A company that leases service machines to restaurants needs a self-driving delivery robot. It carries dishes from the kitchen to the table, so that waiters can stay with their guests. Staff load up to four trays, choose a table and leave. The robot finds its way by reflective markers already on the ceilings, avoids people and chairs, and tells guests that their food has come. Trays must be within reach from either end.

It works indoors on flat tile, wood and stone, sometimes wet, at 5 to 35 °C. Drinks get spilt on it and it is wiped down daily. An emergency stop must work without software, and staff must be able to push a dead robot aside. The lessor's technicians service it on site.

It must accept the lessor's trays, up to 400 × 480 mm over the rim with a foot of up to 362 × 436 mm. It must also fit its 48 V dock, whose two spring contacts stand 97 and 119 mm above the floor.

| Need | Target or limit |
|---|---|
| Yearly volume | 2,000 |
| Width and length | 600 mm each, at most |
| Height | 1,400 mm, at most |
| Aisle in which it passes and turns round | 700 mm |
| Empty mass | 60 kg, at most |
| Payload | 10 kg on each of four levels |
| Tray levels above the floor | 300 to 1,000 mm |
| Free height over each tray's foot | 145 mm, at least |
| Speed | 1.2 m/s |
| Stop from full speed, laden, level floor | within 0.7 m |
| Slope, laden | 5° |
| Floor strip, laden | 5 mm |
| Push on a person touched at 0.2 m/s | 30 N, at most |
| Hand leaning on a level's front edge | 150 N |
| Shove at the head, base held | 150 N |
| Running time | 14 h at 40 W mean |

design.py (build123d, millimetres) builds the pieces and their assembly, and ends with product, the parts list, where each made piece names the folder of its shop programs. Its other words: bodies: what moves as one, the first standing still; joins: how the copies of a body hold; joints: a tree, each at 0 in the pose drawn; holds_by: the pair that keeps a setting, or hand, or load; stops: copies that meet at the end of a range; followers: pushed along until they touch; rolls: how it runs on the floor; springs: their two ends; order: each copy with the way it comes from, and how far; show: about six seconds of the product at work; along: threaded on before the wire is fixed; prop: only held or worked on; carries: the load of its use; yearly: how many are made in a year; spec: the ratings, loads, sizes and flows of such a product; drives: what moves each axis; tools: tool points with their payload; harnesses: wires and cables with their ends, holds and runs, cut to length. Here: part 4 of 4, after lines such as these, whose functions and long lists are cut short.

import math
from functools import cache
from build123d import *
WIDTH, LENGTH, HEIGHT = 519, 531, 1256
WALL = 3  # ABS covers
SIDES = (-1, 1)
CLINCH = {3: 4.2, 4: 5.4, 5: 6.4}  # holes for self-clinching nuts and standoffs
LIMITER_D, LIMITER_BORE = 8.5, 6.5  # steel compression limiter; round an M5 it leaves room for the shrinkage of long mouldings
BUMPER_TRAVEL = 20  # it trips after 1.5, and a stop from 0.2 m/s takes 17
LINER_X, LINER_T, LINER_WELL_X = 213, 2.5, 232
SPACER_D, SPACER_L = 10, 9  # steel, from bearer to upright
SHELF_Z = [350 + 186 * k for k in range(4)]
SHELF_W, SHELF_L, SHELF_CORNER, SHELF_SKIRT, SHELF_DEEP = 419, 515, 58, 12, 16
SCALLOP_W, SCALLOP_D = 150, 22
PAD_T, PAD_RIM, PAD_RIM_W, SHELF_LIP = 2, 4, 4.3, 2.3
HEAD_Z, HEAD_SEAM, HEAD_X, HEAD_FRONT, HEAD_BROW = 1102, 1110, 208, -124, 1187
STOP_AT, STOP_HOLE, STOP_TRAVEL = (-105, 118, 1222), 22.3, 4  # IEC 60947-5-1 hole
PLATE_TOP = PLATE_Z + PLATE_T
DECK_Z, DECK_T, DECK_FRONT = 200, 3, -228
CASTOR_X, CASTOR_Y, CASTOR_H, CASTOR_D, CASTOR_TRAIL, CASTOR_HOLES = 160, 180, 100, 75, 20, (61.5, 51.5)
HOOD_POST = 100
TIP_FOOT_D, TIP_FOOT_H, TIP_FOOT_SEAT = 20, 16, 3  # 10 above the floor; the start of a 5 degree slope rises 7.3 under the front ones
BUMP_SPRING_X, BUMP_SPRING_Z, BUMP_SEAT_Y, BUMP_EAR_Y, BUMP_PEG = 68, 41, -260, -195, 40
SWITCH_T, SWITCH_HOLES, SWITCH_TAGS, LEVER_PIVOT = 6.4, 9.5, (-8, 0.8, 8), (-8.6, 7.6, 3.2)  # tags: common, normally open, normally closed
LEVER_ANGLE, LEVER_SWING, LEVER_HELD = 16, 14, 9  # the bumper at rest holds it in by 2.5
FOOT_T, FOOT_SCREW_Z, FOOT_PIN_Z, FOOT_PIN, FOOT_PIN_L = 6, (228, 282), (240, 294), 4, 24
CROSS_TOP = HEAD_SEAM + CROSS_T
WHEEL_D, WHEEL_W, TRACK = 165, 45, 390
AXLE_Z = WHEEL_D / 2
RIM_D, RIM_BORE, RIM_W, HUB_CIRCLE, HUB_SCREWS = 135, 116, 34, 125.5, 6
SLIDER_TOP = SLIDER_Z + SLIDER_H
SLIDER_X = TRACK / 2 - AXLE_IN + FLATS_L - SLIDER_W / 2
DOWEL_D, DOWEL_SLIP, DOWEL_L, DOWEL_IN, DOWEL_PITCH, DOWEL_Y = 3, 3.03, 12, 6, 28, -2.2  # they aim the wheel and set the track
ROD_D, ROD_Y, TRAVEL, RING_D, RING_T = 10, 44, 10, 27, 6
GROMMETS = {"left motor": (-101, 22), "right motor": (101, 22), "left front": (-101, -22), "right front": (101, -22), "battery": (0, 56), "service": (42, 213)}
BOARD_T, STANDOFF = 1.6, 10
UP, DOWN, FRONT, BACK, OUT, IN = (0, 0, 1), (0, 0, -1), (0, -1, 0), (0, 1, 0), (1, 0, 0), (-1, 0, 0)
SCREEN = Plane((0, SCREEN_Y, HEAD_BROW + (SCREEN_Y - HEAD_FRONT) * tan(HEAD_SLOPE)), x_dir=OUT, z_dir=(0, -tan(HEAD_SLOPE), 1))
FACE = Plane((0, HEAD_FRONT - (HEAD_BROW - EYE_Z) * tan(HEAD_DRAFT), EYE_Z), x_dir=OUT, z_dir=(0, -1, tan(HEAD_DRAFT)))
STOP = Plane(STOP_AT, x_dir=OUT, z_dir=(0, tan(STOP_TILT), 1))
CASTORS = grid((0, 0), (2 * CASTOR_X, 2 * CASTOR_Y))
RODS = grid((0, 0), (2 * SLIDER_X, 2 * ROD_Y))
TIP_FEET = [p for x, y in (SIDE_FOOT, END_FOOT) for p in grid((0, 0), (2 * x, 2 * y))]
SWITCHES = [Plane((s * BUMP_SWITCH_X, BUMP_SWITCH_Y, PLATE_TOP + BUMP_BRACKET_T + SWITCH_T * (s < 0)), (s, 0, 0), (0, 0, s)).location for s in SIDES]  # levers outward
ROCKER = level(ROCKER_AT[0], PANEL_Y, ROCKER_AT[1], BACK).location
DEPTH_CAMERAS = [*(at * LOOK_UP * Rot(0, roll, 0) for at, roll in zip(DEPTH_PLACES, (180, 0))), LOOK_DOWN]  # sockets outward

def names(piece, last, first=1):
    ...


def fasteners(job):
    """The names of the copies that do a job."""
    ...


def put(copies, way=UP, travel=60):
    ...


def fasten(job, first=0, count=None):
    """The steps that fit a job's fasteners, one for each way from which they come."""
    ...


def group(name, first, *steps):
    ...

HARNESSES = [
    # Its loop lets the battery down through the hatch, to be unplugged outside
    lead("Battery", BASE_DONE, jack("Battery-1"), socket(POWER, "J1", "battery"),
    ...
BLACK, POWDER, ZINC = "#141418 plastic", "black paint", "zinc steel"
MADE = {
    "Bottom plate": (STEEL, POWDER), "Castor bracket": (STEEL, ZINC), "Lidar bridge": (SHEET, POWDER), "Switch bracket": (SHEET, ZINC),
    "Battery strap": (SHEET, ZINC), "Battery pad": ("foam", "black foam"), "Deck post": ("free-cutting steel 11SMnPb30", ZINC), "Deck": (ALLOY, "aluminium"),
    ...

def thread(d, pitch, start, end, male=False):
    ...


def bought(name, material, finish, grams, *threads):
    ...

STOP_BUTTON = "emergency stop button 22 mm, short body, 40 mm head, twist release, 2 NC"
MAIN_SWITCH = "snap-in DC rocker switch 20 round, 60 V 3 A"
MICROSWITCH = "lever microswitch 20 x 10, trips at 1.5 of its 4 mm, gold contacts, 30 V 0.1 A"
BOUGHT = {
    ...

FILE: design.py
    "Stop button nut": bought(STOP_BUTTON, "PA6", "grey plastic", 2, thread(22, 1, (0, 0, -WALL - 6), (0, 0, -WALL))),
    "Stop button contacts": bought(STOP_BUTTON, "PA6", "grey plastic", 16),
    "Main switch": bought(MAIN_SWITCH, "PA6", BLACK, 4.1), "Rocker": bought(MAIN_SWITCH, "PC", BLACK, 1.6),
    "Charging socket": bought("DC panel socket 5.5 x 2.1, 60 V 5 A", "brass", "nickel", 4, thread(8, 1, (0, 0, 0), (0, 0, -8), True)),
    "Socket nut": {"bought": "ISO4035 M8x1"},
    "Bumper switch": bought(MICROSWITCH, "PBT", BLACK, 1.6), "Switch lever": bought(MICROSWITCH, "stainless steel 301", "stainless steel", 0.15),
    "Grommet": bought("rubber grommet, hole 25, bore 19, panel 3", "rubber", "black rubber", 2),
    "Rubber foot": bought(f"rubber foot {TIP_FOOT_D} x {TIP_FOOT_H} with steel washer, for M5", "rubber", "black rubber", 6),
    **{f"Screw {size}": {"bought": f"ISO7045 {size}"} for size in ("M2x10", "M3x6", "M3x8")},
    **{f"Screw {size}": {"bought": f"ISO7380 {size}"}
       for size in ("M4x8", "M4x10", "M5x8", "M5x16", "M5x25", "M5x35", "M6x16", "M6x30", "M8x10")},
    **{f"Flange screw M{d}x{length}": bought(f"flanged button head socket screw M{d} x {length}, with nylon patch", "steel", "blackened steel", grams,
                                             thread(d, pitch, (0, 0, 0), (0, 0, -length), True))
       for d, pitch, length, grams in ((3, 0.5, 6, 0.6), (4, 0.7, 8, 1.4), (4, 0.7, 10, 1.6), (4, 0.7, 12, 1.7), (5, 0.8, 8, 2.5))},
    "Limiter": bought(f"knurled steel compression limiter {LIMITER_D} x {LIMITER_BORE} x {WALL}", "steel", ZINC, 0.55),
    "Cap screw M6x20": {"bought": "ISO4762 M6x20"}, "Dowel": {"bought": f"ISO2338 {DOWEL_D}x{DOWEL_L}"},
    "Spring pin": bought(f"slotted spring pin ISO 8752 {FOOT_PIN} x {FOOT_PIN_L}", "spring steel", "blackened steel", 1.5),
    "Spacer": bought(f"steel spacer {SPACER_D} x 5.3 x {SPACER_L}", "steel", ZINC, 4),
    "Terminal screw": bought("terminal screw M3 x 4 with captive spring washer", "steel", "nickel", 0.7, thread(3, 0.5, (0, 0, 0), (0, 0, -4), True)),
    **{f"Tapping screw {length}": {"bought": f"TAPPING 3.5x{length}", "finish": "blackened steel"} for length in (13, 16)},
    **{f"Pillar {length}": bought(f"hexagon spacer M4 x {length}, male and female", "brass", "nickel", round(0.0072 * flats**2 * length),
                                  thread(4, 0.7, (0, 0, 0), (0, 0, -7), True), thread(4, 0.7, (0, 0, length), (0, 0, length - 10)))
       for length, flats in ((BUMP_PEG, 7), (80, 8), (HOOD_POST, 8), (130, 8))},
    "Shoulder screw": bought("shoulder screw 6 x 4, M5, head 12", "steel", "blackened steel", 5.5, thread(5, 0.8, (0, 0, -4), (0, 0, -10), True)),
    **{f"Clinch nut M{d}": {"bought": f"CLINCH M{d}"} for d in CLINCH},
    "Standoff": {"bought": f"STANDOFF M3x{STANDOFF}"}, "Insert": {"bought": "INSERT M4x8"},
}
CARRIED = {
    "Serving tray": bought("serving tray 400 x 470", "aluminium", "#8c90a8 paint", 520), "Ice pan": bought("ice pan 400 x 480 x 55", "aluminium", "aluminium", 750),
    "Platter": bought("domed platter 372", "melamine", "#f0dcdc plastic", 1000), "Bowl": bought("bowl 324", "melamine", BLACK, 650),
    "Goblet": bought("dessert goblet 152", "glass", "clear", 380),
}
HANDS = ("left", "right")

def wheel_body(k):
    """What turns with wheel 1 or 2."""
    return [*(f"{piece}-{k}" for piece in ("Rim", "Tyre", "Magnet ring", "Encoder ring")), *names("Hub cover", 2 * k, 2 * k - 1),
            *names("Bearing outer ring", 2 * k, 2 * k - 1), *fasteners("hubs")[2 * HUB_SCREWS * (k - 1):2 * HUB_SCREWS * k]]


def slider_body(k):
    """What rises and falls with it."""
    return [*(f"{piece}-{k}" for piece in ("Slider", "Axle", "Axle cap", "Stator", "Winding", "Motor sensors", "Hall sensors")), *names("Ball bush", 4 * k, 4 * k - 3),
            *names("Bearing inner ring", 2 * k, 2 * k - 1), *names("Dowel", 2 * k, 2 * k - 1), *fasteners("axle caps")[4 * k - 4:4 * k]]


def wheel_module(k):
    """A hub wheel is built on its axle, and clamped in its slider. The inner bearing rides on the shank and centres the rotor before its magnets reach the stator."""
    outboard, inboard = (IN, OUT) if k == 1 else (OUT, IN)
    outer, inner = 2 * k - 1, 2 * k
    return [
        group(f"outer cover {k}", f"Hub cover-{outer}", put([f"Bearing outer ring-{outer}", f"Bearing inner ring-{outer}"], inboard)),
        group(f"inner cover {k}", f"Hub cover-{inner}", put([f"Bearing outer ring-{inner}", f"Bearing inner ring-{inner}"], outboard), put(f"Encoder ring-{k}", outboard)),
        group(f"rotor {k}", f"Rim-{k}", {"put": [f"Tyre-{k}"], "in_place": "poured"}, put(f"@inner cover {k}", inboard),
              *fasten("hubs", HUB_SCREWS * (inner - 1), HUB_SCREWS), put(f"Magnet ring-{k}", outboard)),
        group(f"slider {k}", f"Slider-{k}", put([f"Ball bush-{4 * k - 2}", f"Ball bush-{4 * k}"], DOWN), put([f"Ball bush-{4 * k - 3}", f"Ball bush-{4 * k - 1}"], DOWN),
              *fasten("axle dowels", 2 * k - 2, 2)),
        group(f"wheel {k}", f"Axle-{k}", put([f"{piece}-{k}" for piece in ("Stator", "Winding", "Motor sensors", "Hall sensors")], inboard, 100),
              put(f"@rotor {k}", inboard, 110), put(f"@outer cover {k}", outboard), *fasten("hubs", HUB_SCREWS * (outer - 1), HUB_SCREWS),
              put(f"@slider {k}", UP, 100), put(f"Axle cap-{k}", DOWN, 90), *fasten("axle caps", 4 * k - 4, 4)),
    ]


# The nuts and standoffs that are pressed into each sheet
CLINCHED = {"Switch bracket-1": ["peg nuts"], "Lidar bridge-1": ["lidar nuts", "skirt nuts"], "Deck-1": ["deck nuts", "deck standoffs"],
            "Crossmember-1": ["crossmember nuts", "computer and speaker nuts", "screen mount nuts", "head standoffs"],
            **{f"Bearer-{k}": [f"bearer {k} nuts"] for k in range(1, 9)}}


def clinched(name, sheet, *steps):
    return group(name, sheet, *[step for job in CLINCHED[sheet] for step in fasten(job)], *steps)


def shelf_steps(k):
    return [group(f"shelf {k}", f"Shelf-{k}", *fasten("shelf limiters", 4 * k - 4, 4)),
            {"put": [f"@shelf {k}"], "path": [(0, 0, 30), (0, -LENGTH, 0)]}, *fasten("shelves", 4 * k - 4, 4)]


ORDER = [
    {"put": ["Bottom plate-1"]},
    clinched("bumper switches", "Switch bracket-1", *fasten("spring pegs"), *[put([f"Bumper switch-{k}", f"Switch lever-{k}"]) for k in (1, 2)], *fasten("switches")),
    put("@bumper switches"), *fasten("switch bracket"), put(names("Castor post", 8)), *fasten("castor posts"),
    group("plinth", "Plinth-1", *fasten("plinth limiters")), put("@plinth", UP, 100), *fasten("plinth"),
    # The bumper comes down pushed in against its springs, so that its fingers drop behind the levers
    put(names("Bumper spring", 2), FRONT, 80), {"put": ["Bumper-1"], "path": [(0, 4, 0), (0, 0, 100)]}, *fasten("bumper"),
    put(names("Castor bracket", 2)), clinched("bridge", "Lidar bridge-1"), put("@bridge"), *fasten("castor brackets"),
    *[put([f"Castor {part}-{k}" for part in ("plate", "fork", "wheel")], DOWN, 100) for k in range(1, 5)],
    *fasten("castors"),
    put(names("Guide rod", 4), UP, 100), *fasten("rod feet"), put(names("Low sleeve", 4), UP, 180), put(names("Stop ring", 4), UP, 150),
    *wheel_module(1), put("@wheel 1", UP, 210), *wheel_module(2), put("@wheel 2", UP, 210),
    put(names("Stop ring", 8, 5), UP, 90), put(names("High sleeve", 4), UP, 90), put(names("Wheel spring", 4), UP, 90),
    put(names("Deck post", 6), UP, 180), *fasten("post feet"),
    put(names("Battery strap", 2), UP, 180), *fasten("straps"),
    group("battery", "Battery hatch-1", put("Battery pad-1"), put("Battery-1")), put("@battery", DOWN, 120), *fasten("hatch"),
    put(names("Rubber foot", len(TIP_FEET)), DOWN), *fasten("rubber feet"),
    put("Lidar-1", UP, 100), *fasten("lidar"),
    put("Front skirt-1", UP, 160), *fasten("front skirt"), put("LED strip-1", FRONT, 100), put("Light band-1"),
    group("service panel", "Service panel-1", put(names("Dock contact", 2), BACK), *fasten("contacts"), put(["Main switch-1", "Rocker-1"], BACK),
          put("Charging socket-1", BACK), put("Socket nut-1", FRONT), *fasten("terminals")),
    put("@service panel", BACK), *fasten("service panel"),
    clinched("deck", "Deck-1", put(names("Grommet", len(GROMMETS)))),
    # The free springs hold the deck 44 up: four M5 assembly studs in the rods guide it and draw it down, until the posts' screws are in
    put("@deck"), put(names("Upright foot", 2)), *fasten("post heads"), *fasten("rod heads"),
    put(["Power board-1", "Control board-1", *names("Drive board", 2)], UP, 100), *fasten("deck boards"),
    put(names("Lamp board", 2), FRONT), *fasten("lamp boards"),
    put("Navigation computer-1", UP, 100), *fasten("navigation computer"),
    *[step for k, stand in enumerate([*names("Camera stand", 2), "Floor camera stand-1"], 1)
      for step in (group(f"camera {k}", stand, put(f"Depth camera-{k}", -Plane(DEPTH_CAMERAS[k - 1]).y_dir), *fasten("depth cameras", 2 * k - 2, 2)),
                   put(f"@camera {k}", UP, 100))],
    *fasten("camera stands"), *fasten("hood pillars"),
    put(names("Upright", 2), IN), put(names("Upright", 4, 3), OUT), *fasten("upright pins"), *fasten("uprights"),
    clinched("head chassis", "Crossmember-1", put("Head board-1"), *fasten("head board"), put(names("Eye board", 2), FRONT), *fasten("eye boards"),
             put(["Interface computer-1", "Antenna-1"]), put("Speaker-1"), *fasten("computer and speaker")),
    put("@head chassis", UP, 80), *fasten("crossmember"),
    group("screen", "Screen mount-1", put(["Touchscreen-1", "Screen panel-1"], SCREEN.z_dir), *fasten("screen"), put("Screen gasket-1", SCREEN.z_dir),
          put("Ceiling camera-1"), *fasten("ceiling camera"), put("Lens baffle-1")),
    put("@screen", UP, 80), *fasten("screen mount"),
    put("Rear skirt-1", BACK, 150), *fasten("rear skirt"),
    *[{"put": [f"Liner-{k}"], "turn": {"at": (s * LINER_X, 0, HEAD_Z), "axis": BACK, "angle": s * 22}, "path": [(-s * 18, 0, -45), (0, -LENGTH, 0)]}
      for k, s in enumerate(SIDES, 1)],
    *fasten("liners"),
    group("face", "Face window-1", put(names("Eye", 2), -FACE.z_dir)),
    group("head shell", "Head shell-1", *fasten("inserts"), put("Ceiling window-1", DOWN, 150), put(["Stop button body-1", "Stop button head-1"], STOP.z_dir),
          put("Stop button nut-1", -STOP.z_dir), put("Stop button contacts-1", -STOP.z_dir), *fasten("short pillars"), *fasten("long pillars"), put("@face", FACE.z_dir)),
    put("@head shell", UP, 160), put("Head floor-1", DOWN), *fasten("head"),
    *fasten("bearer spacers"),
    *[step for k in range(1, 9) for step in (clinched(f"bearer {k}", f"Bearer-{k}"), put(f"@bearer {k}", OUT if k <= 4 else IN))], *fasten("bearers"),
    put("Left cover-1", IN), put("Right cover-1", OUT), *fasten("covers inside"), *fasten("covers outside"),
    *shelf_steps(4), *shelf_steps(3), *shelf_steps(2),
    # The hoods go on last but for the lowest shelf: eight screws open fuses, boards and plugs
    group("front hood", "Front hood-1", put(["Left lens-1", "Right lens-1", "Floor window-1"], BACK), put("Camera window-1")),
    group("rear hood", "Rear hood-1", put("Hood gasket-1", FRONT)),
    put("@front hood", FRONT, 280), put("@rear hood", BACK, 280), *fasten("hoods"),
    *shelf_steps(1),
    *[{"put": copies, "path": [(0, 0, 10), (0, -LENGTH, 0)]} for copies in (names("Shelf pad", 4), ["Bowl-1"])],
    group("meat", "Ice pan-1", put("Platter-1")), group("dessert", "Serving tray-1", put(names("Goblet", 2))),
    *[{"put": [load], "path": [(0, 0, 10), (0, -LENGTH, 0)]} for load in ("@meat", "@dessert")],
]

JOINS = [
    *[[f"{a}-{k}", f"{b}-{k}", how] for k in (1, 2) for a, b, how in (("Stator", "Axle", "press"), ("Magnet ring", "Rim", "glue"), ("Tyre", "Rim", "overmould"))],
    *[[f"Encoder ring-{k}", f"Hub cover-{2 * k}", "glue"] for k in (1, 2)],
    *[[f"Bearing outer ring-{k}", f"Hub cover-{k}", "press"] for k in range(1, 5)],
    *[[f"Bearing inner ring-{2 * k}", f"Axle-{k}", "press"] for k in (1, 2)],
    *[[f"Dowel-{k + 1}", f"Slider-{k // 2 + 1}", "press"] for k in range(4)],
    *[[f"Spring pin-{k + 1}", f"Upright foot-{k // 4 + 1}", "press"] for k in range(8)],
    *[[f"Ball bush-{k + 1}", f"Slider-{k // 4 + 1}", "glue"] for k in range(8)],
    *[[copy, "Plinth-1", "press"] for copy in fasteners("plinth limiters")],  # their knurls bite into the plastic
    *[[copy, f"Shelf-{k // 4 + 1}", "press"] for k, copy in enumerate(fasteners("shelf limiters"))],
    *[[f"Stop ring-{k + 1}", f"Guide rod-{k % 4 + 1}", "press"] for k in range(8)],
    *[[copy, sheet, "press"] for sheet, jobs in CLINCHED.items() for job in jobs for copy in fasteners(job)],  # the sheet flows into their grooves
    *[[copy, "Head shell-1", "press"] for copy in fasteners("inserts")],  # knurled and melted in
    *[[copy, "Deck-1", "snap"] for copy in names("Grommet", len(GROMMETS))],
    ["Main switch-1", "Service panel-1", "snap"], ["Battery pad-1", "Battery hatch-1", "glue"], ["Screen gasket-1", "Touchscreen-1", "glue"],
    ["Hood gasket-1", "Rear hood-1", "glue"], ["Lens baffle-1", "Ceiling camera-1", "press"],
    *[[copy, "Front skirt-1", "glue"] for copy in ("LED strip-1", "Light band-1")],
    *[[copy, "Front hood-1", "glue"] for copy in ("Left lens-1", "Right lens-1", "Camera window-1", "Floor window-1")],
    *[[copy, "Head shell-1", "glue"] for copy in ("Face window-1", "Ceiling window-1")],
    *[[copy, "Face window-1", "glue"] for copy in names("Eye", 2)],
    *[[f"Shelf pad-{k}", f"Shelf-{k}", "rests"] for k in range(1, 5)],
    ["Ice pan-1", "Shelf pad-2", "rests"], ["Platter-1", "Ice pan-1", "rests"], ["Bowl-1", "Shelf pad-3", "rests"], ["Serving tray-1", "Shelf pad-4", "rests"],
    *[[copy, "Serving tray-1", "rests"] for copy in names("Goblet", 2)],
]

product = {
    "name": "Restaurant delivery robot",
    "yearly": 2000,
    "pieces": {
        **{name: {"folder": name.lower().replace(" ", "_"), "material": material, "finish": finish} for name, (material, finish) in MADE.items()},
        **BOUGHT,
        **{name: {**entry, "prop": True} for name, entry in CARRIED.items()},
    },
    "bodies": {
        "frame": ["Bottom plate-1"],
        **{f"{hand} slider": slider_body(k) for k, hand in enumerate(HANDS, 1)},
        **{f"{hand} hub": wheel_body(k) for k, hand in enumerate(HANDS, 1)},
        **{f"fork {k}": [f"Castor fork-{k}"] for k in range(1, 5)},
        **{f"roller {k}": [f"Castor wheel-{k}"] for k in range(1, 5)},
        "bumper": ["Bumper-1"],
        **{f"{hand} lever": [f"Switch lever-{k}"] for k, hand in enumerate(HANDS, 1)},
        "mushroom": ["Stop button head-1"],
        "rocker": ["Rocker-1"],
    },
    "joins": JOINS,
    "joints": [
        # Below 0 a wheel follows a dip in the floor
        *[{"name": f"{hand} suspension", "type": "slide", "on": "frame", "moves": f"{hand} slider", "at": (s * SLIDER_X, ROD_Y, AXLE_Z), "axis": UP, "range": (-TRAVEL, TRAVEL)}
          for s, hand in zip(SIDES, HANDS)],
        *[{"name": f"{hand} wheel", "type": "hinge", "on": f"{hand} slider", "moves": f"{hand} hub", "at": (s * TRACK / 2, 0, AXLE_Z), "axis": OUT} for s, hand in zip(SIDES, HANDS)],
        *[{"name": f"swivel {k}", "type": "hinge", "on": "frame", "moves": f"fork {k}", "at": (x, y, CASTOR_H), "axis": UP} for k, (x, y) in enumerate(CASTORS, 1)],
        *[{"name": f"castor {k}", "type": "hinge", "on": f"fork {k}", "moves": f"roller {k}", "at": (x, y + CASTOR_TRAIL, CASTOR_D / 2), "axis": OUT}
          for k, (x, y) in enumerate(CASTORS, 1)],
        # Struck at a corner it skews, and struck on a flank it rides back on its vees: either way a lever is let out by 2 or more
        {"name": "bump", "type": "slide", "on": "frame", "moves": "bumper", "at": (0, BUMP_SEAT_Y, PLATE_TOP), "axis": BACK, "range": (0, BUMPER_TRAVEL)},
        *[{"name": f"{hand} trip", "type": "hinge", "on": "frame", "moves": f"{hand} lever", "at": (at * Pos(LEVER_PIVOT)).position, "axis": -Plane(at).z_dir,
           "range": (-LEVER_HELD, LEVER_SWING - LEVER_HELD)} for at, hand in zip(SWITCHES, HANDS)],
        {"name": "emergency stop", "type": "slide", "on": "frame", "moves": "mushroom", "at": STOP.origin, "axis": -STOP.z_dir, "range": (0, STOP_TRAVEL),
         "holds_by": ["Stop button body-1", "Stop button head-1"]},  # it latches, and a twist lets it go
        {"name": "main switch", "type": "hinge", "on": "frame", "moves": "rocker", "at": ROCKER.position, "axis": IN, "range": (0, 20),
         "holds_by": ["Main switch-1", "Rocker-1"]},
    ],
    "stops": [
        *[{"joint": f"{hand} suspension", "at": way * TRAVEL, "between": [f"Slider-{k}", f"Stop ring-{2 * k + 4 * (way > 0)}"]}
          for k, hand in enumerate(HANDS, 1) for way in SIDES],
        *[{"joint": "bump", "at": end, "between": ["Bumper-1", stop]} for end, stop in ((0, "Shoulder screw-1"), (BUMPER_TRAVEL, "Bottom plate-1"))],
    ],
    "followers": [{"joint": f"{hand} trip", "between": [f"Switch lever-{k}", "Bumper-1"], "toward": -1} for k, hand in enumerate(HANDS, 1)],
    "springs": [
        *[{"copy": f"Wheel spring-{k}", "from": ["frame", (x, y, DECK_Z)], "to": [f"{HANDS[x > 0]} slider", (x, y, SLIDER_TOP)]} for k, (x, y) in enumerate(RODS, 1)],
        *[{"copy": f"Bumper spring-{k}", "from": ["frame", (s * BUMP_SPRING_X, BUMP_EAR_Y, BUMP_SPRING_Z)], "to": ["bumper", (s * BUMP_SPRING_X, BUMP_SEAT_Y, BUMP_SPRING_Z)]}
          for k, s in enumerate(SIDES, 1)],
    ],
    "drives": [{"joint": f"{hand} wheel", "by": [f"Stator-{k}", f"Magnet ring-{k}"], "rated": 6, "peak": 14, "speed": 835, "brake": False} for k, hand in enumerate(HANDS, 1)],
    "tools": [{"on": f"Shelf-{k}", "at": (0, 0, z), "payload_kg": 10} for k, z in enumerate(SHELF_Z, 1)],
    # It also steers, and turns on the spot, by running its two wheels at different speeds
    "rolls": {"along": FRONT, "wheels": [*([f"{hand} wheel", f"Tyre-{k}"] for k, hand in enumerate(HANDS, 1)), *([f"castor {k}", f"Castor wheel-{k}"] for k in range(1, 5))]},
    "carries": [{"on": [f"Shelf pad-{k}"], "newtons": 98} for k in range(1, 5)],
    "harnesses": HARNESSES,
    "order": ORDER,
    "show": [
        {"move": {"main switch": 20}, "seconds": 0.3},
        {"light": True, "seconds": 0.5},
        {"move": {"roll": 350}, "seconds": 1.4},
        {"move": {"roll": 430, "left suspension": TRAVEL / 2, "right suspension": TRAVEL / 2}, "seconds": 0.4},
        {"move": {"roll": 510, "left suspension": 0, "right suspension": 0}, "seconds": 0.4},
        {"move": {"roll": 510 + BUMPER_TRAVEL, "bump": BUMPER_TRAVEL}, "seconds": 0.2},
        {"move": {"roll": 510, "bump": 0}, "seconds": 0.3},
        {"move": {"roll": 420, **{f"swivel {k}": 180 for k in range(1, 5)}}, "seconds": 0.8},
        {"move": {"roll": 520, **{f"swivel {k}": 360 for k in range(1, 5)}}, "seconds": 0.8},
        {"move": {"roll": 850}, "seconds": 1.4},
    ],
    "spec": {
        "size": [WIDTH, LENGTH, HEIGHT], "grams": 52000 + sum(entry["grams"] for entry in CARRIED.values()) + CARRIED["Goblet"]["grams"],  # 52 kg and the dishes
        "volts": 48, "watts": 40, "run_hours": 14,  # 576 Wh at the rated power
        "loads": [{"on": "Shelf-4", "newtons": 150, "way": DOWN, "at": (0, SCALLOP_D - SHELF_L / 2 + 15, SHELF_Z[3] - PAD_T)},  # a hand leans on the edge
                  {"on": "Crossmember-1", "newtons": 150, "way": OUT, "at": (0, -40, CROSS_TOP)}],  # a shove at the head while the base is held
    },
}
